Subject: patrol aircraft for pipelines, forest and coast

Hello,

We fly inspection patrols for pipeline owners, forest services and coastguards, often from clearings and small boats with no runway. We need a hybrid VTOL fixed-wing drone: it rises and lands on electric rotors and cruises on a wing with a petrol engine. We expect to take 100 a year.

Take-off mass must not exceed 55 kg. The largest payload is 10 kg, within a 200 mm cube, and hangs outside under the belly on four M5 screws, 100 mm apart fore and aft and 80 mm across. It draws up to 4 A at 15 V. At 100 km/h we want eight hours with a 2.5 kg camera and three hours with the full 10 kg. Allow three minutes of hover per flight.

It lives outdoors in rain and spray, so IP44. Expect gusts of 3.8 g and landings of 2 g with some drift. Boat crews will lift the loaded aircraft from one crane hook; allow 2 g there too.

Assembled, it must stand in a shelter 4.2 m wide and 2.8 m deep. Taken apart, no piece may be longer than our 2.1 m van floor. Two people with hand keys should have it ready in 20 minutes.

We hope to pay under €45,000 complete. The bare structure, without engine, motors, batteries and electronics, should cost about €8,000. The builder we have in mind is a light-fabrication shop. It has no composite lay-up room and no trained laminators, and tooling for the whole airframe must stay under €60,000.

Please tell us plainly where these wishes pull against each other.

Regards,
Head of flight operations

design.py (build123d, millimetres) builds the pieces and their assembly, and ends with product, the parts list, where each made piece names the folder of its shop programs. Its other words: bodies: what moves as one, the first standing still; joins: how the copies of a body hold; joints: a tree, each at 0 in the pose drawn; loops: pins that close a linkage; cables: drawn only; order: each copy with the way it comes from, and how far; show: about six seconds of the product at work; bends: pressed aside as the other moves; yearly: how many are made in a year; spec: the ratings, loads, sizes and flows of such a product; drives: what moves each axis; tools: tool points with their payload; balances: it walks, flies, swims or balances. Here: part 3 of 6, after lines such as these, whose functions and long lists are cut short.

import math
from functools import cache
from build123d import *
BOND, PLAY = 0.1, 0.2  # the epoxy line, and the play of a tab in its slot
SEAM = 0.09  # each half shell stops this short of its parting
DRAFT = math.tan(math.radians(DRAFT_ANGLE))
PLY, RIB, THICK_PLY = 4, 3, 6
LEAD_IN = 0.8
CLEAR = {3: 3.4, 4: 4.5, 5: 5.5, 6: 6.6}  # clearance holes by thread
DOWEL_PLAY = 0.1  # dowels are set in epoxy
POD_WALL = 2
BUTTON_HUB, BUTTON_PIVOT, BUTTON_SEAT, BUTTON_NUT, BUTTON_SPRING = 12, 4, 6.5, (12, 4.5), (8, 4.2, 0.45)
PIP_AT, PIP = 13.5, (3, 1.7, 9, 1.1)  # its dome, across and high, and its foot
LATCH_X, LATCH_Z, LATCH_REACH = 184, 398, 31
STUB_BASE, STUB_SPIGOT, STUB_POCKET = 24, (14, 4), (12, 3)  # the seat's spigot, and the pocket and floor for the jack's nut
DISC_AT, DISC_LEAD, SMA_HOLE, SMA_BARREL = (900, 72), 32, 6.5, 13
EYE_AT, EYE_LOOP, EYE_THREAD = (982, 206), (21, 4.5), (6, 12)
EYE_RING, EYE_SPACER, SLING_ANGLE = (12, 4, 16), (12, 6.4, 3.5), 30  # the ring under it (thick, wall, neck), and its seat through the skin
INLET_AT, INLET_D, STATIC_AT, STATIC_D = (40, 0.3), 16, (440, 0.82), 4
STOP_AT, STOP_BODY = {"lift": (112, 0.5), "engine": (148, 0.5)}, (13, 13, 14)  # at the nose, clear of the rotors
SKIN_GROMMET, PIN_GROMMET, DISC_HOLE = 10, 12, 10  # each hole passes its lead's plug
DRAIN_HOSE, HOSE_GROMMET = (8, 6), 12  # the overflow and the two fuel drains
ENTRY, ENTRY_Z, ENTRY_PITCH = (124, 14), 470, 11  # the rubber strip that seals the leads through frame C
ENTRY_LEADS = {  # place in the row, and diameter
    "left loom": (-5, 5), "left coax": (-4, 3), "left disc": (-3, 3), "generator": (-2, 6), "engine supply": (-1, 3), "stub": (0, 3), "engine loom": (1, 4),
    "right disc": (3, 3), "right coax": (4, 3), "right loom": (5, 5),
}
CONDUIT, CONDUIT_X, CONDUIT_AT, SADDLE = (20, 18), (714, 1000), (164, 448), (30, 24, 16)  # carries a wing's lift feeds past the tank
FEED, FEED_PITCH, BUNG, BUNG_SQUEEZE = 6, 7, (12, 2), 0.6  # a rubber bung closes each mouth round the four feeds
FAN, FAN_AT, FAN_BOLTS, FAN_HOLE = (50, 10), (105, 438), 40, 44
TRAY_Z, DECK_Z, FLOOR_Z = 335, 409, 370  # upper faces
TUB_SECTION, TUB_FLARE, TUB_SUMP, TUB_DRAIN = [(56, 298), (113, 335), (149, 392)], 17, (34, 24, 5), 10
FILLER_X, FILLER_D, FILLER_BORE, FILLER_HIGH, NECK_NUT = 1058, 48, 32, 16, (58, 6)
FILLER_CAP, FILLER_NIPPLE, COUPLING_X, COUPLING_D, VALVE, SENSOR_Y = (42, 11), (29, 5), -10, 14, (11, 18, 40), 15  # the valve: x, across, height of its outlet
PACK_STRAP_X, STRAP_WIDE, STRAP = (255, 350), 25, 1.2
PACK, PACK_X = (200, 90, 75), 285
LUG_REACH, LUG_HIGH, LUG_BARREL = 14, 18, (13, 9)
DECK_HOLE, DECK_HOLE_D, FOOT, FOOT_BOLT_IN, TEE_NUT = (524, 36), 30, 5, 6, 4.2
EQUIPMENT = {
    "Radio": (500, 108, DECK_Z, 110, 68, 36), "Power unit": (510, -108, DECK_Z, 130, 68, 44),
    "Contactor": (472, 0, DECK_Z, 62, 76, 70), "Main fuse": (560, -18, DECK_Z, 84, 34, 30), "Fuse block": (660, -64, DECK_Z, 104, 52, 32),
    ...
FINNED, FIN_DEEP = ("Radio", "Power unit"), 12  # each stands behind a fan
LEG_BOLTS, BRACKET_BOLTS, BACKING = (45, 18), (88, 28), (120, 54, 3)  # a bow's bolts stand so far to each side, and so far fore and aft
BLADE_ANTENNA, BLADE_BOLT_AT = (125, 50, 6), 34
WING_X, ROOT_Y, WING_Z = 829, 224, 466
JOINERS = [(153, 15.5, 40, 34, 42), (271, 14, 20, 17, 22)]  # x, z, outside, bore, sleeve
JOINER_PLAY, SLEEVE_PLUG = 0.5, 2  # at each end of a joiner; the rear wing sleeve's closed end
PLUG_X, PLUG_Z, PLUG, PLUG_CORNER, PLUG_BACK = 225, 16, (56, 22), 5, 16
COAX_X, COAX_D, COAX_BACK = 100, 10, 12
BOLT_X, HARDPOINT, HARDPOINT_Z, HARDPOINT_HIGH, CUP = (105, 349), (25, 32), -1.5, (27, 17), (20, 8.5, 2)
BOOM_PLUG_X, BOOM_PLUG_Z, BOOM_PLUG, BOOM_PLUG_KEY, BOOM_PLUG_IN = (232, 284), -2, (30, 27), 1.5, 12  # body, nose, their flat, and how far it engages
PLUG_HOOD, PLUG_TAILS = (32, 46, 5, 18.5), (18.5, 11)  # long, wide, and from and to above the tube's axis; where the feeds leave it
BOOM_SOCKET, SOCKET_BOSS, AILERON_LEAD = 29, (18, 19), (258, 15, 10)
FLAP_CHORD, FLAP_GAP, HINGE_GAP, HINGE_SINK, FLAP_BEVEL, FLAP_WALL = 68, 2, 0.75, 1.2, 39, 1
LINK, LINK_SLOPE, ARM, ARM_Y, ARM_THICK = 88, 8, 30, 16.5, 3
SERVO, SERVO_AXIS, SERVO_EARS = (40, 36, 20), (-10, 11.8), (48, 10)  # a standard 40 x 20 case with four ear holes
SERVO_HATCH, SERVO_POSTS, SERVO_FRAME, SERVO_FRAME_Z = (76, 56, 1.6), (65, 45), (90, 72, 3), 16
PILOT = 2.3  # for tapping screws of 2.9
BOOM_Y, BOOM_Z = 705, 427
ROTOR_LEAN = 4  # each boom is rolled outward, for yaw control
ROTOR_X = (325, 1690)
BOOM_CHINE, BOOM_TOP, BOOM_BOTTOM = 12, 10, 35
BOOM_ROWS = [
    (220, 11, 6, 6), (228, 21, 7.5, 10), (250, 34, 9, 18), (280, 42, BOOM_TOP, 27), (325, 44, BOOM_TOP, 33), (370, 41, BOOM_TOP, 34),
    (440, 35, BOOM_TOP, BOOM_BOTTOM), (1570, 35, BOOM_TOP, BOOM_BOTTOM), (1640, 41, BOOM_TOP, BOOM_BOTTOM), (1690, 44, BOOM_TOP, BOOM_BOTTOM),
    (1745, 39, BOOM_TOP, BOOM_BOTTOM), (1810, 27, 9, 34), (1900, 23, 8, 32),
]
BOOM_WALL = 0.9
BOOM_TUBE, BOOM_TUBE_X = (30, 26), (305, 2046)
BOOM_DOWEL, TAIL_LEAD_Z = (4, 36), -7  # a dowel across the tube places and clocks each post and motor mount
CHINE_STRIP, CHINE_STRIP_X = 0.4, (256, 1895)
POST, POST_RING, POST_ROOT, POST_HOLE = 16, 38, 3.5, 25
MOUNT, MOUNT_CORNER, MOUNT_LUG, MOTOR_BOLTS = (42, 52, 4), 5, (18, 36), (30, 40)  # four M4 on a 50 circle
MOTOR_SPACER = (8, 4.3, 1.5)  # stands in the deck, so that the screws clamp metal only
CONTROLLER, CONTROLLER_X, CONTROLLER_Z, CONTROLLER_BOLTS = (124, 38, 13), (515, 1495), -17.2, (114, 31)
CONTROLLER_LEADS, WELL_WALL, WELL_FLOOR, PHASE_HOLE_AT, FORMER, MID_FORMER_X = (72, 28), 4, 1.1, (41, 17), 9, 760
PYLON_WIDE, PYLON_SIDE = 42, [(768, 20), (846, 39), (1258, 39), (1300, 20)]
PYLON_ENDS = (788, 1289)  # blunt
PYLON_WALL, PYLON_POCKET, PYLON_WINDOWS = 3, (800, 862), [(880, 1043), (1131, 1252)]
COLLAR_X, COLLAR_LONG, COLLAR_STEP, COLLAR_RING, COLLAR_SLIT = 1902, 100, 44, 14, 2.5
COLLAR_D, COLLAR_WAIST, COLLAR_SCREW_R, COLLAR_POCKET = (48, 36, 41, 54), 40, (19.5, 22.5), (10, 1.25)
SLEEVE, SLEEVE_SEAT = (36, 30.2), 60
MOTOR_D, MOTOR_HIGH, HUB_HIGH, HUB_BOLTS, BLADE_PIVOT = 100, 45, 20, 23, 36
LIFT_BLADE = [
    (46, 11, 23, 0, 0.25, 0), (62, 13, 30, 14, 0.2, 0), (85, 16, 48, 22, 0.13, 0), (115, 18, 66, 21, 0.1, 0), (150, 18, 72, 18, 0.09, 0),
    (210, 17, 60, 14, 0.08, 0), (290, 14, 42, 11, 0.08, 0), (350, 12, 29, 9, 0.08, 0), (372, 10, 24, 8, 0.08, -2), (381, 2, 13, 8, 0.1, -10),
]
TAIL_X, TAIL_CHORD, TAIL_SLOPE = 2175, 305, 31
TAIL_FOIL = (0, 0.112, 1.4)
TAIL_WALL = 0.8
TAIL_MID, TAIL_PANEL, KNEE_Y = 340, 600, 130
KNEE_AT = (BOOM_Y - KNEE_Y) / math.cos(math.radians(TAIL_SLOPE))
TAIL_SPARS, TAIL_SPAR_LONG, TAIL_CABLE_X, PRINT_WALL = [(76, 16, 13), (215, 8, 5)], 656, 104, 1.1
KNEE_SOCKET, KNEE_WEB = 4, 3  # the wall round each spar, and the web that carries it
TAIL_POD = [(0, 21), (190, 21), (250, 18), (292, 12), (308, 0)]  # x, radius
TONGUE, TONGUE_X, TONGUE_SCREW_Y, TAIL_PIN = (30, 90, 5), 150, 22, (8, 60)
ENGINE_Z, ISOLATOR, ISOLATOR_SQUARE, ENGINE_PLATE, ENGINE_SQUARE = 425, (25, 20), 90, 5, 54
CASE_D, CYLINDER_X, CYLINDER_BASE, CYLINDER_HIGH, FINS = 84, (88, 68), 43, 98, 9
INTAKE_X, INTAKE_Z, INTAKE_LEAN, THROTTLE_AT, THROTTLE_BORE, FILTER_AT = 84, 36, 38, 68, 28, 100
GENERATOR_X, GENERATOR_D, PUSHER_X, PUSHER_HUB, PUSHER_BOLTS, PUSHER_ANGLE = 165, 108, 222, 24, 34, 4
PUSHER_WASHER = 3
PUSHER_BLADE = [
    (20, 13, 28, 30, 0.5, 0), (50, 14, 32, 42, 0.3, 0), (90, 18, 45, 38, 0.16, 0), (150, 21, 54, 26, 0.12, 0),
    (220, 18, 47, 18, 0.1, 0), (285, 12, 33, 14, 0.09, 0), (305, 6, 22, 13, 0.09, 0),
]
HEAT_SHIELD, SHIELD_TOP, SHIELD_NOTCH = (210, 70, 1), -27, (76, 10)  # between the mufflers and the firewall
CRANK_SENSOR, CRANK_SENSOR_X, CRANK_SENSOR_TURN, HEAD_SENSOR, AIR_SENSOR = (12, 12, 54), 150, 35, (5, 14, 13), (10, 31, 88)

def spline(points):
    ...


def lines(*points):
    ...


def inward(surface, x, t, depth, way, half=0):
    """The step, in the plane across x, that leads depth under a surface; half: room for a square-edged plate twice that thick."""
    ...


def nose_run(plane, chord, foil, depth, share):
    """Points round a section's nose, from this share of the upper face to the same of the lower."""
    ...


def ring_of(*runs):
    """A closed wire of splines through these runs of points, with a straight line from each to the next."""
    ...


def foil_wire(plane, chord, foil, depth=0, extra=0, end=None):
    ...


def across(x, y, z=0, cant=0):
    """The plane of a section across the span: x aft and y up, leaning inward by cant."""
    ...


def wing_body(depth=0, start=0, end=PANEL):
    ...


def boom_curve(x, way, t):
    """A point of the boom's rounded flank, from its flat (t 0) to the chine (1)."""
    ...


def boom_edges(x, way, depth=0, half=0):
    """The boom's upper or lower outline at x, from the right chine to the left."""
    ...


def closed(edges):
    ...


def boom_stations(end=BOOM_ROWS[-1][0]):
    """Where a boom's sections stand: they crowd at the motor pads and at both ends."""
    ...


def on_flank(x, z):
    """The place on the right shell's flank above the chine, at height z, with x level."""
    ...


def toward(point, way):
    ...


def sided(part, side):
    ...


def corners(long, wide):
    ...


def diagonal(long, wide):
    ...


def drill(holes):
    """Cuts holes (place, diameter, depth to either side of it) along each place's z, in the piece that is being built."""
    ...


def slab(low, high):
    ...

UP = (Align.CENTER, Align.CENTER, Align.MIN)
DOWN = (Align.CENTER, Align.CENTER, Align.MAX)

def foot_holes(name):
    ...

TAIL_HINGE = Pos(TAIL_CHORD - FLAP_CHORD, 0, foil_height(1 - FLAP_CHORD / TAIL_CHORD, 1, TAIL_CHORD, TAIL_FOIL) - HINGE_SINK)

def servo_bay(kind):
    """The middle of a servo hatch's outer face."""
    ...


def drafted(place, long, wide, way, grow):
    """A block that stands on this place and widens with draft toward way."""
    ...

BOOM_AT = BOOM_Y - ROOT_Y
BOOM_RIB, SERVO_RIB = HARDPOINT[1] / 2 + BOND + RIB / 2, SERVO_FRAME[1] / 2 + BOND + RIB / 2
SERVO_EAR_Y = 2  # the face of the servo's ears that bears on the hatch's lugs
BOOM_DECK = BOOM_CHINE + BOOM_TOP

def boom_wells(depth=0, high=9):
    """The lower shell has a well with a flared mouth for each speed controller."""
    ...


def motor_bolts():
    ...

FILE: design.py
def boom_holes(way):
    """Drilled holes: place, diameter, depth to either side."""
    if way > 0:
        holes = [*((x, y, MOTOR_SPACER[0] + 0.5) for x, y in motor_bolts()), *((WING_X + x, 0, POST_HOLE) for x in BOLT_X), *((WING_X + x, 0, BOOM_PLUG[0] + 4) for x in BOOM_PLUG_X),
                 *((x + aft * PHASE_HOLE_AT[0], y * PHASE_HOLE_AT[1], 12) for x, aft in zip(ROTOR_X, (1, -1)) for y in (-1, 1))]
        return [(Pos(x, y, BOOM_DECK), d, 4) for x, y, d in holes]
    holes = [*((x, y, BOOM_CHINE - BOOM_BOTTOM + 2, 8) for x, y in motor_bolts()),
             *((x + a, b, CONTROLLER_Z, 3.2) for x in CONTROLLER_X for a, b in diagonal(*CONTROLLER_BOLTS)),
             *((x + a, b, CONTROLLER_Z, 12) for x in CONTROLLER_X for a, b in corners(*CONTROLLER_LEADS))]
    return [(Pos(x, y, z) * Rot(180, 0, 0), d, 5) for x, y, z, d in holes]


def make_boom_shell(way):
    nose = Solid.make_loft([closed(boom_edges(BOOM_ROWS[0][0], way, inset)).translate((-ahead, 0, 0)) for inset, ahead in ((0, 0), (0.75 * BOOM_WALL, BOOM_WALL))], True)
    sections = []
    for x in boom_stations():
        outside, inside = boom_edges(x, way), boom_edges(x, way, BOOM_WALL)
        sections.append(Wire([*outside, *lines(outside[-1] @ 1, inside[-1] @ 1), *inside, *lines(inside[0] @ 0, outside[0] @ 0)]))
    with BuildPart() as shell:
        with Locations((0, 0, way * SEAM)):
            add(Solid.make_loft(sections).fuse(nose, glue=True))
            if way < 0:
                add(boom_wells(BOOM_WALL, CONTROLLER_Z + BOOM_BOTTOM - BOOM_CHINE + BOOM_WALL / 2))
                add(boom_wells(), mode=Mode.SUBTRACT)
        drill(boom_holes(way))
    return shell.part


def chine_run(x, depth, more=0):
    """Points inside the right chine at x, from the upper shell down into the lower; more lengthens the run."""
    stops = [(1, 0.62 - 2 * more), (1, 0.76), (1, 0.9), (-1, 0.97), (-1, 0.93), (-1, 0.88 - more)]
    return [boom_curve(x, way, t) + inward(lambda u, v: boom_curve(u, way, v), x, t, depth, way) for way, t in stops]


def make_chine_strip(side):
    """Glass laminate that laps both of a boom's shells from inside"""
    depth = BOOM_WALL + BOND
    stations = [x for x in boom_stations() if CHINE_STRIP_X[0] < x < CHINE_STRIP_X[1]]
    with BuildPart() as strip:
        add(Solid.make_loft([ring_of(chine_run(x, depth), chine_run(x, depth + CHINE_STRIP)[::-1]) for x in stations]))
    return sided(strip.part, side)


def boom_outline(x, thick):
    """The boom's inner section at x, flat as seen from behind."""
    flat = Plane.YZ.offset(x).location.inverse()
    upper, lower = ([flat * edge for edge in boom_edges(x, way, BOOM_WALL + 0.1, thick / 2)] for way in (1, -1))
    upper = [edge.translate((0, 0.1, 0)) for edge in upper]
    return Face(Wire([*upper, *lines(upper[-1] @ 1, lower[-1] @ 1), *lower, *lines(lower[0] @ 0, upper[0] @ 0)]))


FORMER_SEAT = CONTROLLER_Z + WELL_FLOOR - SEAM + 0.05


FORMER_PILOT = 9.5


def former_pilots():
    return [toward((way * CONTROLLER_BOLTS[1] / 2, FORMER_SEAT, 0), (0, -1, 0)) for way in (-1, 1)]


def make_boom_former():
    """Saddles the tube, passes the leads and the chine strips, and takes a speed controller's screw"""
    chine = [Vector(p.Y, p.Z) for p in chine_run(MID_FORMER_X, BOOM_WALL + CHINE_STRIP + 2 * BOND, 0.02)]
    notch = Face(Wire([spline(chine), *lines(chine[-1], chine[-1] + (10, 0), chine[0] + (10, 0), chine[0])]))
    with BuildPart() as former:
        with BuildSketch():
            add(boom_outline(MID_FORMER_X, FORMER))
            add([notch, notch.mirror(Plane.YZ)], mode=Mode.SUBTRACT)
            with Locations((0, FORMER_SEAT)):
                Rectangle(100, 20, align=(Align.CENTER, Align.MAX), mode=Mode.SUBTRACT)
            Circle(BOOM_TUBE[0] / 2 + 0.15, mode=Mode.SUBTRACT)
            with Locations((0, -15)):
                Rectangle(14, 6, mode=Mode.SUBTRACT)
            with Locations((-23, 5), (23, 5)):
                SlotOverall(20, 10, rotation=90, mode=Mode.SUBTRACT)
        extrude(amount=FORMER / 2, both=True)
        drill([(place, PILOT, FORMER_PILOT) for place in former_pilots()])
    return former.part


BOOM_END_X = BOOM_ROWS[-1][0] - RIB / 2


def make_boom_end():
    with BuildPart() as end:
        with BuildSketch():
            add(boom_outline(BOOM_END_X, RIB))
            Circle(BOOM_TUBE[0] / 2 + 0.15, mode=Mode.SUBTRACT)
        extrude(amount=RIB / 2, both=True)
    return end.part


MOUNT_TOP = BOOM_DECK - BOOM_WALL + SEAM - 0.05
TUBE_SEAT = BOOM_TUBE[0] + 2 * BOND


def make_motor_mount():
    """A plate under the boom's deck, on a lug that is dowelled and bonded round the tube"""
    with BuildPart() as mount:
        with BuildSketch(Plane.XY.offset(MOUNT_TOP)):
            RectangleRounded(*MOUNT[:2], MOUNT_CORNER)
            with Locations(*corners(*MOTOR_BOLTS)):
                Circle(CLEAR[4] / 2, mode=Mode.SUBTRACT)
        extrude(amount=-MOUNT[2])
        with BuildSketch(Plane.XY.offset(MOUNT_TOP)):
            Rectangle(*MOUNT_LUG)
        extrude(amount=-MOUNT_TOP - MOUNT_LUG[1] / 2)
        drill([(Rot(0, 90, 0), TUBE_SEAT, MOUNT_LUG[0] / 2 + 1), (Rot(90, 0, 0), BOOM_DOWEL[0] + DOWEL_PLAY, MOUNT_LUG[1])])
    return mount.part


POST_TOP = WING_Z + HARDPOINT_Z - BOOM_Z
POST_DOWEL = Rot(0, 0, -ROTOR_LEAN) * Rot(0, 90, 0)  # slanted, so that it sets the rotors' lean


def post_outline(root=POST_ROOT):
    with BuildSketch() as outline:
        Circle(POST_RING / 2)
        Rectangle(POST, POST_TOP, align=(Align.CENTER, Align.MIN))
        fillet([v for v in outline.vertices() if abs(abs(v.X) - POST / 2) < 0.01 and v.Y < POST_TOP - 1], root)
    return outline.sketch.face()


def make_boom_post():
    """A ring on the tube with a neck up to the wing's hardpoint, flat as seen from behind"""
    with BuildPart() as post:
        with BuildSketch():
            add(post_outline())
            Circle(TUBE_SEAT / 2, mode=Mode.SUBTRACT)
        extrude(amount=POST / 2, both=True)
        drill([(toward((0, POST_TOP, 0), (0, 1, 0)), 6, POST_TOP - 10), (POST_DOWEL, BOOM_DOWEL[0] + DOWEL_PLAY, POST_RING)])
    return post.part


def keyed(d, play=0):
    """A boom plug's round section, with the flat that clocks it."""
    with BuildSketch() as section:
        Circle(d / 2 + play)
        with Locations((d / 2 - BOOM_PLUG_KEY + play, 0)):
            Rectangle(d, d, align=(Align.MIN, Align.CENTER), mode=Mode.SUBTRACT)
    return section.sketch


@cache
def right_pylon():
    """Fairs the boom's deck to the wing's lower skin; built in the unrolled boom's frame."""
    with BuildPart() as pylon:
        with BuildSketch(Plane.XZ):
            Polygon(*PYLON_SIDE, align=None)
        extrude(amount=PYLON_WIDE / 2, both=True)
        fillet([e for e in pylon.edges() if abs(e.center().Y) > 1 and 1 < e.bounding_box().size.Z], 5)
        add(slab((PYLON_ENDS[0], -50, 0), (PYLON_ENDS[1], 50, 50)), mode=Mode.INTERSECT)
        add(Rot(-ROTOR_LEAN, 0, 0) * slab((0, -50, 0), (2000, 50, BOOM_DECK + SEAM + 0.02)), mode=Mode.SUBTRACT)
        add(Pos(WING_X, -BOOM_AT, WING_Z - BOOM_Z) * wing_body(-0.6, BOOM_AT - 50, BOOM_AT + 50), mode=Mode.SUBTRACT)
        with BuildSketch():
            for start, end in PYLON_WINDOWS:
                with Locations(((start + end) / 2, 0)):
                    RectangleRounded(end - start, PYLON_WIDE - 2 * PYLON_WALL, 8)
            add([keyed(BOOM_PLUG[0], 0.15).translate((WING_X + x, 0, 0)) for x in BOOM_PLUG_X])
        extrude(amount=60, mode=Mode.SUBTRACT)
        with BuildSketch(Plane.XZ):
            Polygon(*((x, z - PYLON_WALL) for x, z in PYLON_SIDE), align=None)
            with Locations((sum(PYLON_POCKET) / 2, 0)):
                Rectangle(PYLON_POCKET[1] - PYLON_POCKET[0], 100, mode=Mode.INTERSECT)
        extrude(amount=PYLON_WIDE / 2 - PYLON_WALL, both=True, mode=Mode.SUBTRACT)
    return pylon.part


def make_pylon(side):
    return sided(right_pylon(), side)


def collar_outline():
    """Radius and z, from the front face to the rear one."""
    front, waist, socket, rear = (d / 2 for d in COLLAR_D)
    return [(front - 1, 0), (front, 1), (front, COLLAR_RING), (waist, COLLAR_RING), (waist, COLLAR_WAIST), (socket, COLLAR_WAIST),
            (socket, COLLAR_LONG - COLLAR_RING), (rear, COLLAR_LONG - COLLAR_RING), (rear, COLLAR_LONG - 1), (rear - 1, COLLAR_LONG)]


COLLAR_BORES = (BOOM_TUBE[0] + 0.05, SLEEVE[0] + 0.05)
COLLAR_SEAT = 5  # from the middle of the slit to a screw's head


def collar_screws():
    return list(zip(COLLAR_SCREW_R, (COLLAR_RING / 2, COLLAR_LONG - COLLAR_RING / 2)))


def make_tail_collar():
    """Slit along +x: one screw clamps the boom's tube, the other the tail's sleeve."""
    small, large = (d / 2 for d in COLLAR_BORES)
    with BuildPart() as collar:
        with BuildSketch(Plane.XZ):
            Polygon(*collar_outline(), (large + LEAD_IN, COLLAR_LONG), (large, COLLAR_LONG - LEAD_IN), (large, COLLAR_STEP), (small, COLLAR_STEP), (small, LEAD_IN), (small + LEAD_IN, 0), align=None)
        revolve(axis=Axis.Z)
        Box(40, COLLAR_SLIT, COLLAR_LONG, align=(Align.MIN, Align.CENTER, Align.MIN), mode=Mode.SUBTRACT)
        for r, z in collar_screws():
            with BuildSketch(Plane.XZ.offset(-COLLAR_SEAT)):
                with Locations((r + COLLAR_POCKET[1] + 10, z)):
                    SlotCenterToCenter(20, COLLAR_POCKET[0])
            extrude(amount=-30, mode=Mode.SUBTRACT)
            drill([(toward((r, y, z), (0, 1, 0)), d, deep) for y, d, deep in ((5, CLEAR[4], 5), (-10, 4, 10))])
    return collar.part


# ---------------------------------------------------------------- tail

COVE_X = TAIL_CHORD - FLAP_CHORD - HINGE_GAP
TAIL_BORE_END = COVE_X - 4
TAIL_STRIP, TAIL_STRIP_SHARE, COVE_STRIP = 0.4, 0.05, 14


def tail_body(start, end, depth=0, chord_end=None):
    return Solid.extrude(Face(foil_wire(across(0, start), TAIL_CHORD, TAIL_FOIL, depth, end=chord_end)), (0, end - start, 0))


def tail_room(way, depth):
    """A panel above or below its chord, up to the cove; inside the skin it runs on past its open ends."""
    half = TAIL_PANEL / 2 + 5 * depth
    with BuildPart() as room:
        add(tail_body(-half, half, depth))
        add(slab((-50, -400, 0 if depth else SEAM), (400, 400, 50)) if way > 0 else slab((-50, -400, -50), (400, 400, 0 if depth else -SEAM)), mode=Mode.INTERSECT)
        add(drafted(Pos(COVE_X + 50 + TAIL_HINGE.position.Z * DRAFT, 0, 0), 100, 800, way, depth), mode=Mode.SUBTRACT)
    return room.part


def tail_opening():
    with BuildSketch() as opening:
        with Locations((servo_bay("tail").position.X, 0)):
            RectangleRounded(SERVO_HATCH[0] + 1.4, SERVO_HATCH[1] + 1.4, 3.5)
    return opening.sketch.face()


def make_tail_skin(way):
    with BuildPart() as skin:
        add(tail_room(way, 0))
        add(tail_room(way, TAIL_WALL), mode=Mode.SUBTRACT)
        if way < 0:
            extrude(tail_opening(), amount=-30, mode=Mode.SUBTRACT)
    return skin.part


def make_tail_strip(nose):
    """Glass laminate that laps both skins from inside, round the nose or on the cove's wall"""
    depths = (TAIL_WALL + BOND, TAIL_WALL + BOND + TAIL_STRIP)
    with BuildPart() as strip:
        with BuildSketch(Plane.XZ):
            if nose:
                outside, inside = (nose_run(Plane.XY, TAIL_CHORD, TAIL_FOIL, depth + BOND / 2, TAIL_STRIP_SHARE) for depth in depths)
                add(Face(ring_of(outside, inside[::-1])))
            else:
                outside, inside = ([(COVE_X + (TAIL_HINGE.position.Z - abs(z)) * DRAFT - depth, z) for z in (-COVE_STRIP / 2, 0, COVE_STRIP / 2)] for depth in depths)
                Polygon(*outside, *inside[::-1], align=None)
        extrude(amount=TAIL_PANEL / 2 - PLAY, both=True)
    return strip.part


def make_tail_rib():
    section = lambda depth: Face(foil_wire(Plane.XY, TAIL_CHORD, TAIL_FOIL, depth, end=COVE_X - 1))
    with BuildPart() as rib:
        with BuildSketch():
            add(section(TAIL_WALL + BOND))
            add(Face.make_rect(2 * TAIL_STRIP_SHARE * TAIL_CHORD + 4, 60) - section(TAIL_WALL + TAIL_STRIP + 3 * BOND), mode=Mode.SUBTRACT)
            for x, d in (*((x, d + 0.3) for x, d, _ in TAIL_SPARS), (TAIL_CABLE_X, 14), (40, 18)):
                with Locations((x, 0)):
                    Circle(d / 2, mode=Mode.SUBTRACT)
        extrude(amount=RIB / 2, both=True)
    return rib.part


def spar_sockets(start, end, grow):
    """Round seats along y for the tail's two spars."""
    return [Solid.make_cylinder(d / 2 + grow, end - start, Plane((x, start, 0), z_dir=(0, 1, 0))) for x, d, _ in TAIL_SPARS]


POD_STUB = TAIL_MID - TAIL_PANEL / 2 - BOND
SPAR_START = TAIL_MID - TAIL_SPAR_LONG / 2


@cache
def right_tail_pod():
    """The sleeve's socket at the foot of a panel, which leaves toward -y; the origin is on the boom's axis."""
    def spindle(points):
        with BuildPart() as body:
            with BuildSketch():
                with BuildLine():
                    Polyline((points[0][0], 0), *points[:2])
                    Spline(*points[1:], tangents=((1, 0), (0, -1)))
                    Line(points[-1], (points[0][0], 0))
                make_face()
            revolve(axis=Axis.X)
        return body.part.rotate(Axis.X, 90)
    with BuildPart() as pod:
        add(spindle([(-2, TAIL_POD[0][1]), *TAIL_POD[1:]]))
        add(tail_body(-POD_STUB, -3))
        add(tail_body(-POD_STUB - 1, -23, PRINT_WALL, TAIL_BORE_END), mode=Mode.SUBTRACT)
        add(spindle([(SLEEVE_SEAT + 3, TAIL_POD[0][1] - 2), *((x - 4, r - 2) for x, r in TAIL_POD[1:-1]), (TAIL_POD[-1][0] - 4, 0)]), mode=Mode.SUBTRACT)
        add(spar_sockets(-POD_STUB, 2 - SPAR_START, 2))
        add(spar_sockets(-POD_STUB - 1, BOND - SPAR_START, 0.15), mode=Mode.SUBTRACT)
        drill([(Rot(0, 90, 0), SLEEVE[0] + 0.3, SLEEVE_SEAT), (Rot(0, 90, 0), SLEEVE[1], SLEEVE_SEAT + 4), (toward((TAIL_CABLE_X, -20, 0), (0, 1, 0)), 14, 8)])
    return pod.part


def make_tail_pod(side):
    return sided(right_tail_pod(), side)


KNEE_PANEL = Pos(0, KNEE_Y, 0) * Rot(-TAIL_SLOPE, 0, 0) * Pos(0, KNEE_AT - TAIL_MID, 0)  # the right panel, seen from the tail's top


def knee_body(depth=0):
    """Half of the flat top, mitred into its panel; the origin is the leading edge at the middle."""
    mitre = (TAIL_FOIL[0], TAIL_FOIL[1] / math.cos(math.radians(TAIL_SLOPE / 2)), TAIL_FOIL[2])
    foot = (KNEE_PANEL * Pos(0, -TAIL_PANEL / 2 - BOND - 1.5 * depth, 0)).position
    stations = [(across(0, 3 if depth else SEAM), TAIL_FOIL), (across(0, KNEE_Y, 0, -TAIL_SLOPE / 2), mitre), (across(0, foot.Y, foot.Z, -TAIL_SLOPE), TAIL_FOIL)]
    return Solid.make_loft([foil_wire(plane, TAIL_CHORD, foil, depth, end=TAIL_CHORD - 12 if depth else None) for plane, foil in stations], True)


TONGUE_SEAT = 12  # the tongue screw's head lies this far above the chord


def make_tail_knee(side):
    """The tongue and the pin are bonded into the left half; the right half slides on and takes the screw."""
    end, foot, main_x = -TAIL_SPAR_LONG / 2, -TAIL_PANEL / 2 - BOND, TAIL_SPARS[0][0]
    with BuildPart() as room:
        add(knee_body(PRINT_WALL))
        add([KNEE_PANEL * Solid.make_cylinder(9, 6, Plane((x, foot - 4, 0), z_dir=(0, 1, 0))) for x in (40, TAIL_CABLE_X + 10, 170)])
        add([KNEE_PANEL * s for s in spar_sockets(end - 2, foot, KNEE_SOCKET)], mode=Mode.SUBTRACT)
        add([KNEE_PANEL * slab((x - KNEE_WEB / 2, end + 3, -20), (x + KNEE_WEB / 2, foot, 20)) for x, _, _ in TAIL_SPARS], mode=Mode.SUBTRACT)
        add(slab((main_x - KNEE_WEB / 2, 0, -40), (main_x + KNEE_WEB / 2, KNEE_Y + 20, 20)), mode=Mode.SUBTRACT)  # the main spar's web runs on round the mitre to the middle
        add(slab((TONGUE_X - TONGUE[0] / 2 - 2, 0, -5), (TONGUE_X + TONGUE[0] / 2 + 2, TONGUE[1] / 2 + 2, 5)), mode=Mode.SUBTRACT)
        add(slab((TONGUE_X - 6, 0, -20), (TONGUE_X + 6, TONGUE[1] / 2, 20)), mode=Mode.SUBTRACT)
        drill([(toward((TAIL_SPARS[0][0], 0, 0), (0, 1, 0)), TAIL_PIN[0] + 5, TAIL_PIN[1] / 2 + 3)])
    with BuildPart() as knee:
        add(knee_body())
        add(room.part, mode=Mode.SUBTRACT)
        add([KNEE_PANEL * s for s in spar_sockets(end - BOND, foot + 1, 0.15)], mode=Mode.SUBTRACT)
        with Locations((TONGUE_X, 0, 0)):
            Box(TONGUE[0] + 0.3, TONGUE[1] + 0.6, TONGUE[2] + 0.3, mode=Mode.SUBTRACT)
        drill([(toward((TAIL_SPARS[0][0], 0, 0), (0, 1, 0)), TAIL_PIN[0] + 0.3, TAIL_PIN[1] / 2 + 0.3)])
        if side > 0:
            drill([(Pos(TONGUE_X, TONGUE_SCREW_Y, 4), CLEAR[4], 10), (Pos(TONGUE_X, TONGUE_SCREW_Y, TONGUE_SEAT + 5), 8, 5)])
    return sided(knee.part, side)


def make_tail_tongue():
    with BuildPart() as tongue:
        with BuildSketch():
            RectangleRounded(*TONGUE[:2], 5)
            with Locations((0, TONGUE_SCREW_Y)):
                Circle(2, mode=Mode.SUBTRACT)
        extrude(amount=TONGUE[2] / 2, both=True)
    return tongue.part


# ---------------------------------------------------------------- engine mount

def make_pusher_washer():
    with BuildPart() as washer:
        with BuildSketch():
            Circle(25)
            Circle(5.2, mode=Mode.SUBTRACT)
            with PolarLocations(PUSHER_BOLTS / 2, 6):
                Circle(CLEAR[5] / 2, mode=Mode.SUBTRACT)
        extrude(amount=PUSHER_WASHER / 2, both=True)
    return washer.part

def make_engine_plate():
    """Flat; a cross with an isolator at each arm's end."""
    with BuildPart() as plate:
        with BuildSketch() as outline:
            Rectangle(ENGINE_SQUARE + 22, ENGINE_SQUARE + 22)
            for turn in (45, -45):
                SlotCenterToCenter(ISOLATOR_SQUARE * math.sqrt(2), ISOLATOR[0] + 1, rotation=turn)
            fillet([v for v in outline.vertices() if min(abs(v.X), abs(v.Y)) < ENGINE_SQUARE / 2], 8)
            Circle(22, mode=Mode.SUBTRACT)
            with Locations(*corners(ISOLATOR_SQUARE, ISOLATOR_SQUARE), *corners(ENGINE_SQUARE, ENGINE_SQUARE)):
                Circle(CLEAR[6] / 2, mode=Mode.SUBTRACT)
        extrude(amount=ENGINE_PLATE / 2, both=True)
    return plate.part


def make_heat_shield():
    """Bright sheet under the two lower isolator screws; it hides the firewall, the shells' rim and the rubber from the mufflers."""
    wide, high, thick = HEAT_SHIELD
    with BuildPart() as shield:
        with BuildSketch() as outline:
            with Locations((0, SHIELD_TOP)):
                Rectangle(wide, high, align=(Align.CENTER, Align.MAX))
                Rectangle(SHIELD_NOTCH[0], 2 * SHIELD_NOTCH[1], mode=Mode.SUBTRACT)
            fillet(outline.vertices().group_by(Axis.Y)[0], 20)
            fillet(outline.vertices().filter_by_position(Axis.Y, SHIELD_TOP - SHIELD_NOTCH[1] - 1, 0), 4)
            with Locations((0, -ISOLATOR_SQUARE / 2)), GridLocations(ISOLATOR_SQUARE, 0, 2, 1):
                Circle(CLEAR[6] / 2, mode=Mode.SUBTRACT)
        extrude(amount=thick / 2, both=True)
    return shield.part


# ---------------------------------------------------------------- bought parts

def turned(outline):
    """A round part from its radii and heights."""
    with BuildPart() as part:
        with BuildSketch(Plane.XZ):
            Polygon(*outline, align=None)
        revolve(axis=Axis.Z)
    return part.part


@cache
def make_screw(kind, d, length):
    """ISO 4762 cap screws, ISO 7380 button heads and pan-head tapping screws."""
    head, high, key = {"cap": ({3: 5.5, 4: 7, 5: 8.5, 6: 10}.get(d), d, {3: 2.5, 4: 3, 5: 4, 6: 5}.get(d)),
                       "button": (1.9 * d, 0.55 * d, {3: 2, 4: 2.5, 5: 3, 6: 4}.get(d)), "tapping": (5.5, 2.4, 2)}[kind]
    point = (0.3, 0.8 * d) if kind == "tapping" else (0.39 * d, 0.12 * d)
    with BuildPart() as screw:
        add(turned([(0, -length), (point[0], -length), (d / 2, point[1] - length), (d / 2, 0), (head / 2, 0), (head / 2, high), (0, high)]))
        fillet(screw.edges().group_by(Axis.Z)[-1], 0.1 * d if kind == "cap" else 0.8 * high - 0.7 * (kind == "tapping"))
        with BuildSketch(Plane.XY.offset(high)):
            RegularPolygon(key / 2, 6, major_radius=False)
        extrude(amount=-0.55 * high, mode=Mode.SUBTRACT)
    return screw.part


@cache
def make_nut(d, flats, high):
    with BuildPart() as nut:
        with BuildSketch():
            RegularPolygon(flats / 2, 6, major_radius=False)
            Circle(d / 2, mode=Mode.SUBTRACT)
        extrude(amount=high)
    return nut.part


def make_tube(d, bore, length, start=None):
    start = -length / 2 if start is None else start
    return turned([(bore / 2, start), (d / 2, start), (d / 2, start + length), (bore / 2, start + length)])


def make_sleeve(k, length, start=None):
    _, _, joiner, _, outside = JOINERS[k]
    return make_tube(outside, joiner + 0.2, length, start)


def make_pointed(d, bore, length, start=None, point=LEAD_IN):
    """A tube or a dowel with a lead-in at both ends."""
    start, r = -length / 2 if start is None else start, d / 2
    end = start + length
    return turned([(bore / 2, start), (r - point, start), (r, start + point), (r, end - point), (r - point, end), (bore / 2, end)])


def make_dowel(d, length):
    return make_pointed(d, 0, length, 0, d / 10)


def make_closed_sleeve(k, length):
    """Its plugged end stops the joiner."""
    _, _, joiner, _, outside = JOINERS[k]
    r = (joiner + PLAY) / 2
    return turned([(r, 0), (outside / 2, 0), (outside / 2, length + SLEEVE_PLUG), (0, length + SLEEVE_PLUG), (0, length), (r, length)])


BOOM_DOWEL_X = [*ROTOR_X, *(WING_X + x for x in BOLT_X)]


def make_boom_tube():
    """Along x, cross-drilled in one jig for the four dowels, with a hole under the rear plug for the tail's lead."""
    with BuildPart() as tube:
        add(make_pointed(*BOOM_TUBE, BOOM_TUBE_X[1] - BOOM_TUBE_X[0], BOOM_TUBE_X[0]), rotation=(0, 90, 0))
        drill([(Pos(WING_X + BOOM_PLUG_X[1], 0, BOOM_TUBE[0] / 2), 10, 5), *((toward((x, 0, 0), (0, 1, 0)), BOOM_DOWEL[0] + DOWEL_PLAY, BOOM_TUBE[0]) for x in BOOM_DOWEL_X)])
    return tube.part


def make_post(d, high, thread, deep):
    """A round insulator, tapped at both ends."""
    r = thread / 2
    return turned([(0, deep), (r, deep), (r, 0), (d / 2, 0), (d / 2, high), (r, high), (r, high - deep), (0, high - deep)])


def make_isolator():
    r, high = ISOLATOR[0] / 2, ISOLATOR[1]
    return turned([(0, -20), (3, -20), (3, 0), (r, 0), (r, 2), (r - 2, high / 2), (r, high - 2), (r, high), (3, high), (3, high - 9), (0, high - 9)])


def make_box(long, wide, high, corner=3):
    with BuildPart() as box:
        Box(long, wide, high, align=UP)
        fillet(box.edges().filter_by(Axis.Z), corner)
    return box.part


def barrel(name):
    """The radius of a round fuel unit."""
    return EQUIPMENT[name][4] / 2 - 10


def make_equipment(name):
    """A boxed unit with cooling ribs or fins, or a round one; two screws hold its foot from above."""
    long, wide, high = EQUIPMENT[name][3:]
    with BuildPart() as unit:
        add(make_box(long, wide, FOOT))
        if name == "Contactor":
            Cylinder(long / 2, high, align=UP)
        elif name.startswith("Fuel"):
            with Locations((0, 0, high - barrel(name))):
                Cylinder(barrel(name), long - 4, rotation=(0, 90, 0))
                Cylinder(2.5, long + 10, rotation=(0, 90, 0))
        else:
            add(make_box(long, wide, high))
            with Locations((0, 0, high)), GridLocations(0, 8, 1, int(wide / 8) - 2):
                Box(*((long, 5.5, FIN_DEEP) if name in FINNED else (long - 28, 3, 3)), align=DOWN, mode=Mode.SUBTRACT)
            with Locations(*((x, y, FOOT) for x, y in diagonal(long, wide))):
                Box(4 * FOOT_BOLT_IN - 2, 4 * FOOT_BOLT_IN - 2, high, align=UP, mode=Mode.SUBTRACT)
        drill([(Pos(x, y, 0), CLEAR[3], FOOT + 1) for x, y in foot_holes(name)])
    return unit.part


def make_tee_nut():
    return turned([(1.5, -0.8), (5, -0.8), (5, 0), (TEE_NUT / 2, 0), (TEE_NUT / 2, PLY - PLAY), (1.5, PLY - PLAY)])


def make_grommet(bore, hole, wall, flare=0.2, barb=1.5):
    """z 0 is the wall's outer face; the bore is narrowest in the middle."""
    r, lip, mouth = hole / 2, hole / 2 + 1.5, bore / 2 + flare
    return turned([(mouth, -wall - 1.2), (r, -wall - 1.2), (r + barb, -wall), (r, -wall), (r, 0), (lip, 0), (r + 0.5, 1.2), (mouth, 1.2), (bore / 2, -wall / 2)])


def make_cable_entry():
    """A slit rubber strip that closes round each lead; its flange lies on frame C's front face."""
    with BuildPart() as entry:
        with Locations((0, 0, -4)):
            add(make_box(ENTRY[0] + 8, ENTRY[1] + 8, 4, 5))
        add(make_box(*ENTRY, PLY + 1))
        drill([(Pos(k * ENTRY_PITCH, 0, 0), d, 10) for k, d in ENTRY_LEADS.values()])
    return entry.part


def make_louvre(d):
    """A round vent with slats, and a mesh behind them that is left out"""
    r = d / 2 - BOND
    with BuildPart() as vent:
        add(turned([(r - 1.2, -5), (r, -5), (r, 0), (r + 2, 0), (r + 1.5, 1), (r - 1.2, 1)]))
        with BuildSketch(Plane.XY.offset(-3)):
            with GridLocations(4, 0, int(d / 4) - 1, 1):
                Rectangle(0.8, d)
            Circle(r - 0.6, mode=Mode.INTERSECT)
        extrude(amount=3.5)
    return vent.part


def make_static_port():
    r = STATIC_D / 2
    return turned([(0.5, -12), (1.5, -12), (1.5, -5), (r, -5), (r, 0), (4, 0), (3.5, 0.6), (0.5, 0.6)])


def make_bung():
    """Slit to its four bores and pushed into a conduit's mouth at z 0; drawn at its free size, into the tube and the feeds that squeeze it."""
    (long, flange), r = BUNG, CONDUIT[1] / 2 + BUNG_SQUEEZE
    with BuildPart() as bung:
        add(turned([(0, -long), (r - 1.2, -long), (r, 3 - long), (r, 0), (CONDUIT[0] / 2, 0), (CONDUIT[0] / 2, flange), (0, flange)]))
        drill([(Pos(x, y, 0), FEED - PLAY, long + 1) for x, y in corners(FEED_PITCH, FEED_PITCH)])
    return bung.part


def make_fuel_coupling():
    """Screws into the filler cap; it is shut by its own valve until the refuelling hose is plugged in."""
    r = COUPLING_D / 2
    return turned([(0, -8), (r, -8), (r, 0), (r + 3, 0), (r + 3, 5), (r, 6), (r, 22), (0, 22)])


def make_tub_drain():
    """z 0 is the underside of its head, which has a bonded seal."""
    r, barb = TUB_DRAIN / 2, DRAIN_HOSE[1] / 2 + 0.25
    return turned([(2, -13), (barb, -13), (barb, -5.5), (r, -5.5), (r, 0), (r + 3, 0), (r + 2, 1), (2, 1)])


def make_fan():
    """Its impeller is drawn in one with the case"""
    size, thick = FAN
    with BuildPart() as fan:
        add(make_box(size, size, thick, 4))
        Hole(size / 2 - 1.5)
        Cylinder(12, thick, align=UP)
        with Locations((0, 0, thick / 2)), PolarLocations(17.5, 7):
            Box(13, 9, 0.8, rotation=(35, 0, 0))
        drill([(Pos(x, y, 0), CLEAR[3], thick + 1) for x, y in corners(FAN_BOLTS, FAN_BOLTS)])
    return fan.part


def make_shoulder_screw(d, shoulder, threaded, head, high):
    """An M3 thread below z 0, and the shoulder above it."""
    with BuildPart() as screw:
        add(turned([(0, -threaded), (1.5, -threaded), (1.5, 0), (d / 2, 0), (d / 2, shoulder), (head / 2, shoulder), (head / 2, shoulder + high), (0, shoulder + high)]))
        with BuildSketch(Plane.XY.offset(shoulder + high)):
            RegularPolygon(1, 6, major_radius=False)
        extrude(amount=-0.7 * high, mode=Mode.SUBTRACT)
    return screw.part


def make_anchor_nut():
    (flange, high), r = BUTTON_NUT, BUTTON_PIVOT / 2
    return turned([(r, 0), (flange / 2, 0), (flange / 2, 1), (r + 1.4, 1), (r + 1.4, high), (r, high)])


def make_pip():
    """The foot's rim is a ramp for the button."""
    dome, high, foot, seat = PIP
    r = dome / 2 - BOND
    return turned([(0, 0), (foot / 2, 0), (foot / 2, 0.4), (foot / 2 - 1.2, seat), (r, seat), (r / 2, high), (0, high)])


def make_payload_socket():
    return turned([(0, -14), (5, -14), (5, -8), (6, -8), (6, 0), (8, 0), (8, 1.5), (7, 2.5), (0, 2.5)])


def make_blanking_plug():
    """Shuts a bolt hole while no payload is carried; z 0 is the skin's outer face."""
    r = CLEAR[5] / 2 + 0.2
    return turned([(0, -2.6), (1.8, -2.6), (r, -1.6), (r, 0.8), (4, 0.8), (3.5, 1.6), (0, 1.6)])


SWITCH_SEAT = POD_WALL + 0.4


def make_toggle_switch():
    """The lever locks in both places, and moves only while it is pulled out."""
    with BuildPart() as switch:
        with Locations((0, 0, -SWITCH_SEAT)):
            Box(*STOP_BODY, align=DOWN)
            with GridLocations(0, 6, 1, 2):
                Box(10, 0.8, STOP_BODY[2] + 4, align=DOWN)
        add(turned([(0, -SWITCH_SEAT), (3, -SWITCH_SEAT), (3, 5), (1.4, 5), (1.4, 7), (2.6, 7), (2.6, 17), (0, 18)]))
    return switch.part


def make_lug(barrel):
    """A right-angle ring terminal for M6."""
    with BuildPart() as lug:
        with BuildSketch():
            with Locations((0, LUG_REACH / 2)):
                SlotCenterToCenter(LUG_REACH, 14, rotation=90)
            Circle(3.2, mode=Mode.SUBTRACT)
        extrude(amount=1.5)
        with Locations((0, LUG_REACH, 0)):
            Cylinder(barrel / 2, LUG_HIGH, align=UP)
    return lug.part


def strap_round(face):
    with BuildPart() as strap:
        with BuildSketch(Plane.YZ):
            add(face)
            offset(amount=STRAP + 0.05)
            add(Face(face.outer_wire().offset_2d(0.05)), mode=Mode.SUBTRACT)
        extrude(amount=STRAP_WIDE / 2, both=True)
    return strap.part


def make_pack_strap():
    return strap_round(Face(Wire.make_rect(2 * PACK[1] + 2, PACK[2] + PLY)).translate((0, TRAY_Z + (PACK[2] - PLY) / 2, 0)))


def make_filler_cap():
    """An expanding stopper, drawn up tight. Feed and return nipples stand at its sides; on top are the coupling's thread, the level sensor's
    lead and the valve, whose outlet points aft."""
    r, (wide, high), (reach, level), (valve_x, valve, outlet) = FILLER_BORE / 2, FILLER_CAP, FILLER_NIPPLE, VALVE
    with BuildPart() as cap:
        add(turned([(0, -12), (r - 1, -12), (r + 0.5, -10), (r + 0.5, 0), (wide / 2, 0), (wide / 2, high), (0, high)]))
        with Locations((0, 0, level)):
            Cylinder(2.5, 2 * reach, rotation=(90, 0, 0))
        with Locations((0, SENSOR_Y, high)):
            Cylinder(3, 4, align=UP)
        with Locations((valve_x, 0, high)):
            Cylinder(valve / 2, outlet + 6 - high, align=UP)
        with Locations((valve_x, 0, outlet)):
            Cylinder(DRAIN_HOSE[1] / 2 + 0.25, reach - valve_x, rotation=(0, 90, 0), align=UP)
        drill([(Pos(COUPLING_X, 0, high), COUPLING_D, 10)])
    return cap.part


LATCH = on_flank(LATCH_X, LATCH_Z)
KEEPER = on_flank(*tuple((LATCH * Pos(0, -LATCH_REACH, -3)).position)[::2])


def make_latch():
    """A toggle latch; its wire loop reaches up the flank (-y) round the keeper."""
    keeper = (LATCH.inverse() * KEEPER * Pos(0, 0, 4.3)).position
    with BuildPart() as latch:
        add(make_box(15, 22, 5))
        with Locations((0, 2, 5)):
            add(make_box(10, 24, 2))
        with BuildSketch(Plane.XY.offset(keeper.Z - 0.8)):
            with Locations((keeper.X, keeper.Y - 3.25)):
                with Locations((0, -1.6)):
                    RectangleRounded(13, -keeper.Y, 3, align=(Align.CENTER, Align.MIN))
                RectangleRounded(9.8, -keeper.Y, 1.4, align=(Align.CENTER, Align.MIN), mode=Mode.SUBTRACT)
        extrude(amount=1.6)
    return latch.part


def make_keeper():
    return turned([(0, 0), (6, 0), (6, 1.2), (3, 1.2), (3, 7), (4.5, 7), (4.5, 8.5), (0, 8.5)])


def make_eye():
    """Shimmed so that its loop stands across the span, in the plane of a sling to one hook."""
    (loop, wire), (d, long), collar = EYE_LOOP, EYE_THREAD, EYE_SPACER[0] / 2
    with BuildPart() as eye:
        add(turned([(0, -long), (d / 2, -long), (d / 2, 0), (collar, 0), (collar, 2), (collar - 1.5, 4.5), (0, 4.5)]))
        with Locations((0, 0, loop / 2 + 1)):
            Torus((loop - wire) / 2, wire / 2, rotation=(0, 90, 0))
    return eye.part


SMA = 6.35


def make_stub_antenna():
    r = STUB_BASE / 2
    return turned([(0, -SMA_BARREL), (SMA / 2, -SMA_BARREL), (SMA / 2, 0), (r, 0), (r, 6), (r - 1, 8), (r - 1.5, 57), (r - 3.5, 60), (0, 60)])


def make_rod_antenna():
    """Skin, liner, washer and nut leave 6.4 of its long barrel for the SMA plug."""
    return turned([(0, -SMA_BARREL), (SMA / 2, -SMA_BARREL), (SMA / 2, 0), (13, 0), (13, 4), (6, 7), (4.5, 12), (4, 133), (3, 135), (0, 135)])


def make_disc_antenna():
    """Its lead leaves under its own foot, which is bedded on the skin."""
    with BuildPart() as disc:
        add(turned([(0, 0), (27, 0), (28, 9), (25, 14), (0, 15)]))
        with Locations((DISC_LEAD - 2, 0, 0)):
            add(make_box(18, DISC_HOLE + 3, 10))
    return disc.part


def make_blade_antenna():
    """Lies on its bracket's inner face, rising along x."""
    with BuildPart() as blade:
        with Locations((BLADE_ANTENNA[0] / 2 - 12, 0, 0)):
            add(make_box(*BLADE_ANTENNA))
        drill([(Pos(0, way * BRACKET_BOLTS[1] / 2, 0), 4, 7) for way in (-1, 1)])
    return blade.part


def make_root_connector(plug):
    """Blind-mate plug or socket, its flange behind the rib and its mouth toward +z; the contacts float 1 mm in the socket."""
    with BuildPart() as connector:
        with Locations((0, 0, -PLUG_BACK)):
            add(make_box(*PLUG, PLUG_BACK + THICK_PLY + (PLAY if plug else 0), PLUG_CORNER))
        with Locations((0, 0, -2)):
            add(make_box(PLUG[0] + 4, PLUG[1] + 4, 2, PLUG_CORNER))
        if plug:
            add(make_box(PLUG[0] - 6, PLUG[1] - 6, 15))
            chamfer(connector.edges().group_by(Axis.Z)[-1], 1.5)
        else:
            with Locations((0, 0, -4)):
                add(make_box(PLUG[0] - 5, PLUG[1] - 5, 20), mode=Mode.SUBTRACT)
    return connector.part


def make_coax_connector(plug):
    """The same for the antenna's lead: a BMA pair."""
    r = COAX_D / 2
    mouth = [(r, 6.2), (2.7, 6.2), (2.7, 12), (2, 13), (0, 13)] if plug else [(r, 6), (3.8, 6), (3, 5), (3, -1), (0, -1)]
    return turned([(0, -COAX_BACK), (r - 1, -COAX_BACK), (r - 1, -2), (r + 2, -2), (r + 2, 0), (r, 0), *mouth])


def make_boom_socket():
    """Its two bosses stand in the ribs, and its tails leave through the inner one, above the contacts; these float 1 mm."""
    with BuildPart() as socket:
        add(make_box(HARDPOINT[1], HARDPOINT[1], BOOM_SOCKET))
        with Locations((0, 0, SOCKET_BOSS[1])):
            Cylinder(SOCKET_BOSS[0] / 2, 2 * BOOM_RIB + RIB, rotation=(90, 0, 0))
        extrude(keyed(BOOM_PLUG[1], 0.5), amount=BOOM_PLUG_IN + 1, mode=Mode.SUBTRACT)
    return socket.part


BOOM_PLUG_HIGH = WING_Z + BOOM_PLUG_Z - BOND - BOOM_Z


def make_boom_plug():
    """Wired and potted on the bench. Its hood saddles the tube, and leads a feed out along each side of it; it is bonded on before the
    shells, and the pylon keys it."""
    long, wide, low, high = PLUG_HOOD
    with BuildPart() as plug:
        extrude(keyed(BOOM_PLUG[0]), amount=high - BOOM_PLUG_HIGH)
        extrude(keyed(BOOM_PLUG[1]), amount=BOOM_PLUG_IN)
        chamfer(plug.edges().group_by(Axis.Z)[-1], 1)
        with Locations((0, 0, low - BOOM_PLUG_HIGH)):
            add(make_box(long, wide, high - low))
        drill([(Pos(0, 0, -BOOM_PLUG_HIGH) * Rot(0, 90, 0), TUBE_SEAT, long)])
    return plug.part


def make_plug(d, long, nose):
    """A round plug whose ring contacts mate at any angle: its body below z 0, its nose above."""
    return turned([(0, -long), (d / 2, -long), (d / 2, 0), (nose / 2, 0), (nose / 2, 8), (nose / 2 - 1, 9), (0, 9)])


def make_tail_socket():
    r = BOOM_TUBE[1] / 2 - 0.1
    return turned([(0, -22), (r, -22), (r, 0), (8.15, 0), (8.15, -10), (0, -10)])


def make_servo():
    """Lying on its side; the origin is on the output's axis, which points along y."""
    with BuildPart() as servo:
        with Locations((-SERVO_AXIS[0], 0, 0)):
            with Locations((0, -6, 0)):
                Box(*SERVO)
            fillet(servo.edges().filter_by(Axis.Y), 2)
            with Locations((0, SERVO_EAR_Y, 0)):
                Box(SERVO_EARS[0] + 7, 2.5, SERVO[2] - 2, align=(Align.CENTER, Align.MIN, Align.CENTER))
        with Locations((0, 12, 0)):
            Cylinder(7, 4, rotation=(90, 0, 0))
        drill([(toward((0, 14, 0), (0, 1, 0)), 6, 8), *((toward((x - SERVO_AXIS[0], 3, z), (0, 1, 0)), 3.2, 3) for x, z in corners(*SERVO_EARS))])
    return servo.part


def make_servo_output():
    """The 25-tooth output shaft with its aluminium arm, along z; the arm points along x."""
    with BuildPart() as output:
        with BuildSketch(Plane.XY.offset(ARM_Y)):
            Polygon((0, -5), (ARM, -3.5), (ARM, 3.5), (0, 5), align=None)
            Circle(6)
            with Locations((ARM, 0)):
                Circle(4)
                Circle(1.5, mode=Mode.SUBTRACT)
        extrude(amount=ARM_THICK / 2, both=True)
        add(turned([(0, 6.1), (2.97, 6.1), (2.97, ARM_Y + 3), (0, ARM_Y + 3)]))
    return output.part


EYE = 4  # width and bore of a rod end


def make_pushrod():
    """An M3 rod with a rod end at each end; it lies along x from the servo's pin."""
    with BuildPart() as rod:
        with Locations((0, 0, 0), (LINK, 0, 0)):
            Cylinder(4.5, EYE)
        with Locations((LINK / 2, 0, 0)):
            Cylinder(1.5, LINK, rotation=(0, 90, 0))
        with Locations((11, 0, 0), (LINK - 11, 0, 0)):
            Box(16, 4.5, EYE)
        drill([(Pos(x, 0, 0), EYE + 0.06, 3) for x in (0, LINK)])
    return rod.part


def make_link_pin():
    return make_shoulder_screw(EYE, EYE + 0.4, ARM_THICK + 0.5, 7, 2.5)


def make_speed_controller():
    """Hangs from z 0, its fins in the air under the boom."""
    with BuildPart() as controller:
        with Locations((0, 0, -3)):
            add(make_box(*CONTROLLER[:2], 3))
        Box(CONTROLLER[0] - 20, CONTROLLER[1], CONTROLLER[2], align=DOWN)
        with Locations((0, 0, -CONTROLLER[2])), GridLocations(0, 5, 1, 7):
            Box(CONTROLLER[0], 2.5, 4, align=UP, mode=Mode.SUBTRACT)
        drill([(Pos(x, y, 0), 3.2, 4) for x, y in diagonal(*CONTROLLER_BOLTS)])
    return controller.part


BEARING_Z = (9, 28)


def make_stator():
    """Foot, bearing tube and 24 wound teeth."""
    with BuildPart() as stator:
        add(turned([(32, 0), (32, 5), (MOTOR_D / 2 - 1, 6), (MOTOR_D / 2 - 1, 8), (16, 8), (16, 20), (32, 20), (32, 24), (16, 24), (16, 34),
                    (12, 34), (12, 28), (10.5, 28), (10.5, 15), (12, 15), (12, 0)]))
        with BuildSketch(Plane.XY.offset(12)):
            Circle(33)
            Circle(29, mode=Mode.SUBTRACT)
            with PolarLocations(38, 24):
                Rectangle(12, 6.5)
        extrude(amount=21)
        drill([(Pos(x, y, 0), 4, 8.5) for x, y in corners(*MOTOR_BOLTS)])
    return stator.part


def make_bell():
    """Magnet ring, spoked top and shaft."""
    r = MOTOR_D / 2
    with BuildPart() as bell:
        add(turned([(0, 7), (7.8, 7), (7.8, 9), (6, 9), (6, 34), (7.8, 34), (7.8, 36), (17, 36), (17, 38), (r - 5, 37), (r - 5, 9), (r, 9), (r, 38), (r - 3, 41),
                    (18, 43), (17, MOTOR_HIGH), (0, MOTOR_HIGH)]))
        with BuildSketch(Plane.XY.offset(36)):
            with PolarLocations(32, 8):
                Trapezoid(20, 17, 72, rotation=90)
            fillet(vertices(), 3)
        extrude(amount=10, mode=Mode.SUBTRACT)
        drill([(p, 4, 8) for p in hub_bolts(MOTOR_HIGH)])
    return bell.part


def hub_bolts(z):
    return [Rot(0, 0, 45 + 90 * k) * Pos(HUB_BOLTS / 2, 0, z) for k in range(4)]


def make_bearing_ring(outer):
    """Bearing 6901; the outer ring carries the shields."""
    return make_tube(24, 16.4, 6, 0) if outer else make_tube(15.8, 12, 6, 0)


def make_prop_hub():
    """Two forks, with the bolts that the blades fold on."""
    with BuildPart() as hub:
        with BuildSketch():
            SlotCenterToCenter(2 * BLADE_PIVOT, 26)
            Circle(20)
        extrude(amount=HUB_HIGH)
        with Locations((0, 0, HUB_HIGH / 2)), GridLocations(2 * BLADE_PIVOT + 12, 0, 2, 1):
            Box(38, 50, 8.1, mode=Mode.SUBTRACT)
        with GridLocations(2 * BLADE_PIVOT, 0, 2, 1):
            Cylinder(2.5, HUB_HIGH, align=UP)
            with Locations((0, 0, HUB_HIGH)):
                Cylinder(5, 3, align=UP)
        drill([*((p, CLEAR[4], HUB_HIGH) for p in hub_bolts(HUB_HIGH / 2)), *((p, 7.6, 4) for p in hub_bolts(HUB_HIGH))])
    return hub.part


def blade_body(rows):
    """Along x, leading toward +y."""
    sections = []
    for r, lead, chord, pitch, thick, sag in rows:
        c, s = math.cos(math.radians(pitch)), math.sin(math.radians(pitch))
        sections.append(foil_wire(Plane((r, lead * c, lead * s + sag), (0, -c, -s), (-1, 0, 0)), chord, (0.02, thick, 0.4)))
    return Solid.make_loft(sections)


def make_blade(turn):
    """turn 1: anticlockwise from above."""
    with BuildPart() as blade:
        add(blade_body(LIFT_BLADE))
        with Locations((BLADE_PIVOT, 0, 0)):
            add(slab((0, -20, 4), (14, 20, 12)), mode=Mode.SUBTRACT)
            add(slab((0, -20, -12), (14, 20, -4)), mode=Mode.SUBTRACT)
            Cylinder(12.5, 8)
            Hole(2.55, 10)
    return sided(blade.part, turn)


def make_pusher():
    with BuildPart() as prop:
        add([blade_body(PUSHER_BLADE), Rot(0, 0, 180) * blade_body(PUSHER_BLADE)])
        Cylinder(28, PUSHER_HUB)
        Hole(5.05, PUSHER_HUB)
        with PolarLocations(PUSHER_BOLTS / 2, 6):
            Hole(2.65, PUSHER_HUB)
    return prop.part


INTAKE = Pos(INTAKE_X, 0, INTAKE_Z) * Rot(0, -INTAKE_LEAN, 0)
REED_HIGH, THROTTLE_BOLTS = 34, 50
CASE_NOSE = [(23, 146), (21, GENERATOR_X + 26)]
INJECTOR = Plane((-9, -6, REED_HIGH + 22), (1, 0, 1), (-0.4, -1, 0.4))
AIR_BOSS = Plane((0, 0, AIR_SENSOR[2]), z_dir=(-1, 1, 0))


def cylinder_place(side):
    """z out along the bore, y down."""
    return Plane((CYLINDER_X[side < 0], side * CYLINDER_BASE, 0), (side, 0, 0), (0, side, 0)).location


def make_crankcase():
    r = CASE_D / 2
    with BuildPart() as case:
        add(turned([(0, 0), (r - 6, 0), (r - 6, 26), (r, 32), (r, 124), (r - 12, 138), *CASE_NOSE, (10.05, GENERATOR_X + 26), (10.05, 130), (0, 130)]), rotation=(0, 90, 0))
        add(make_box(ENGINE_SQUARE + 18, ENGINE_SQUARE + 18, 12, 9), rotation=(0, 90, 0))
        add([cylinder_place(side) * Pos(0, 0, -25) * make_box(74, 70, 25, 8) for side in (1, -1)])
        add(INTAKE * Pos(0, 0, -14) * make_box(44, THROTTLE_BOLTS + 14, REED_HIGH + 14, 7))
        drill([*((toward((0, y, z), (1, 0, 0)), 6, 12.5) for y, z in corners(ENGINE_SQUARE, ENGINE_SQUARE)), (INTAKE * Pos(0, 0, REED_HIGH), THROTTLE_BORE, 25),
               *((INTAKE * Pos(0, way * THROTTLE_BOLTS / 2, REED_HIGH), 5, 12) for way in (-1, 1))])
    return case.part


BARREL, EXHAUST_Y, EXHAUST_Z, EXHAUST_BOLTS = 76, 45, 32, 44
EXHAUST_PORT = (toward((0, EXHAUST_Y, EXHAUST_Z), (0, 1, 0)), 20, 30)
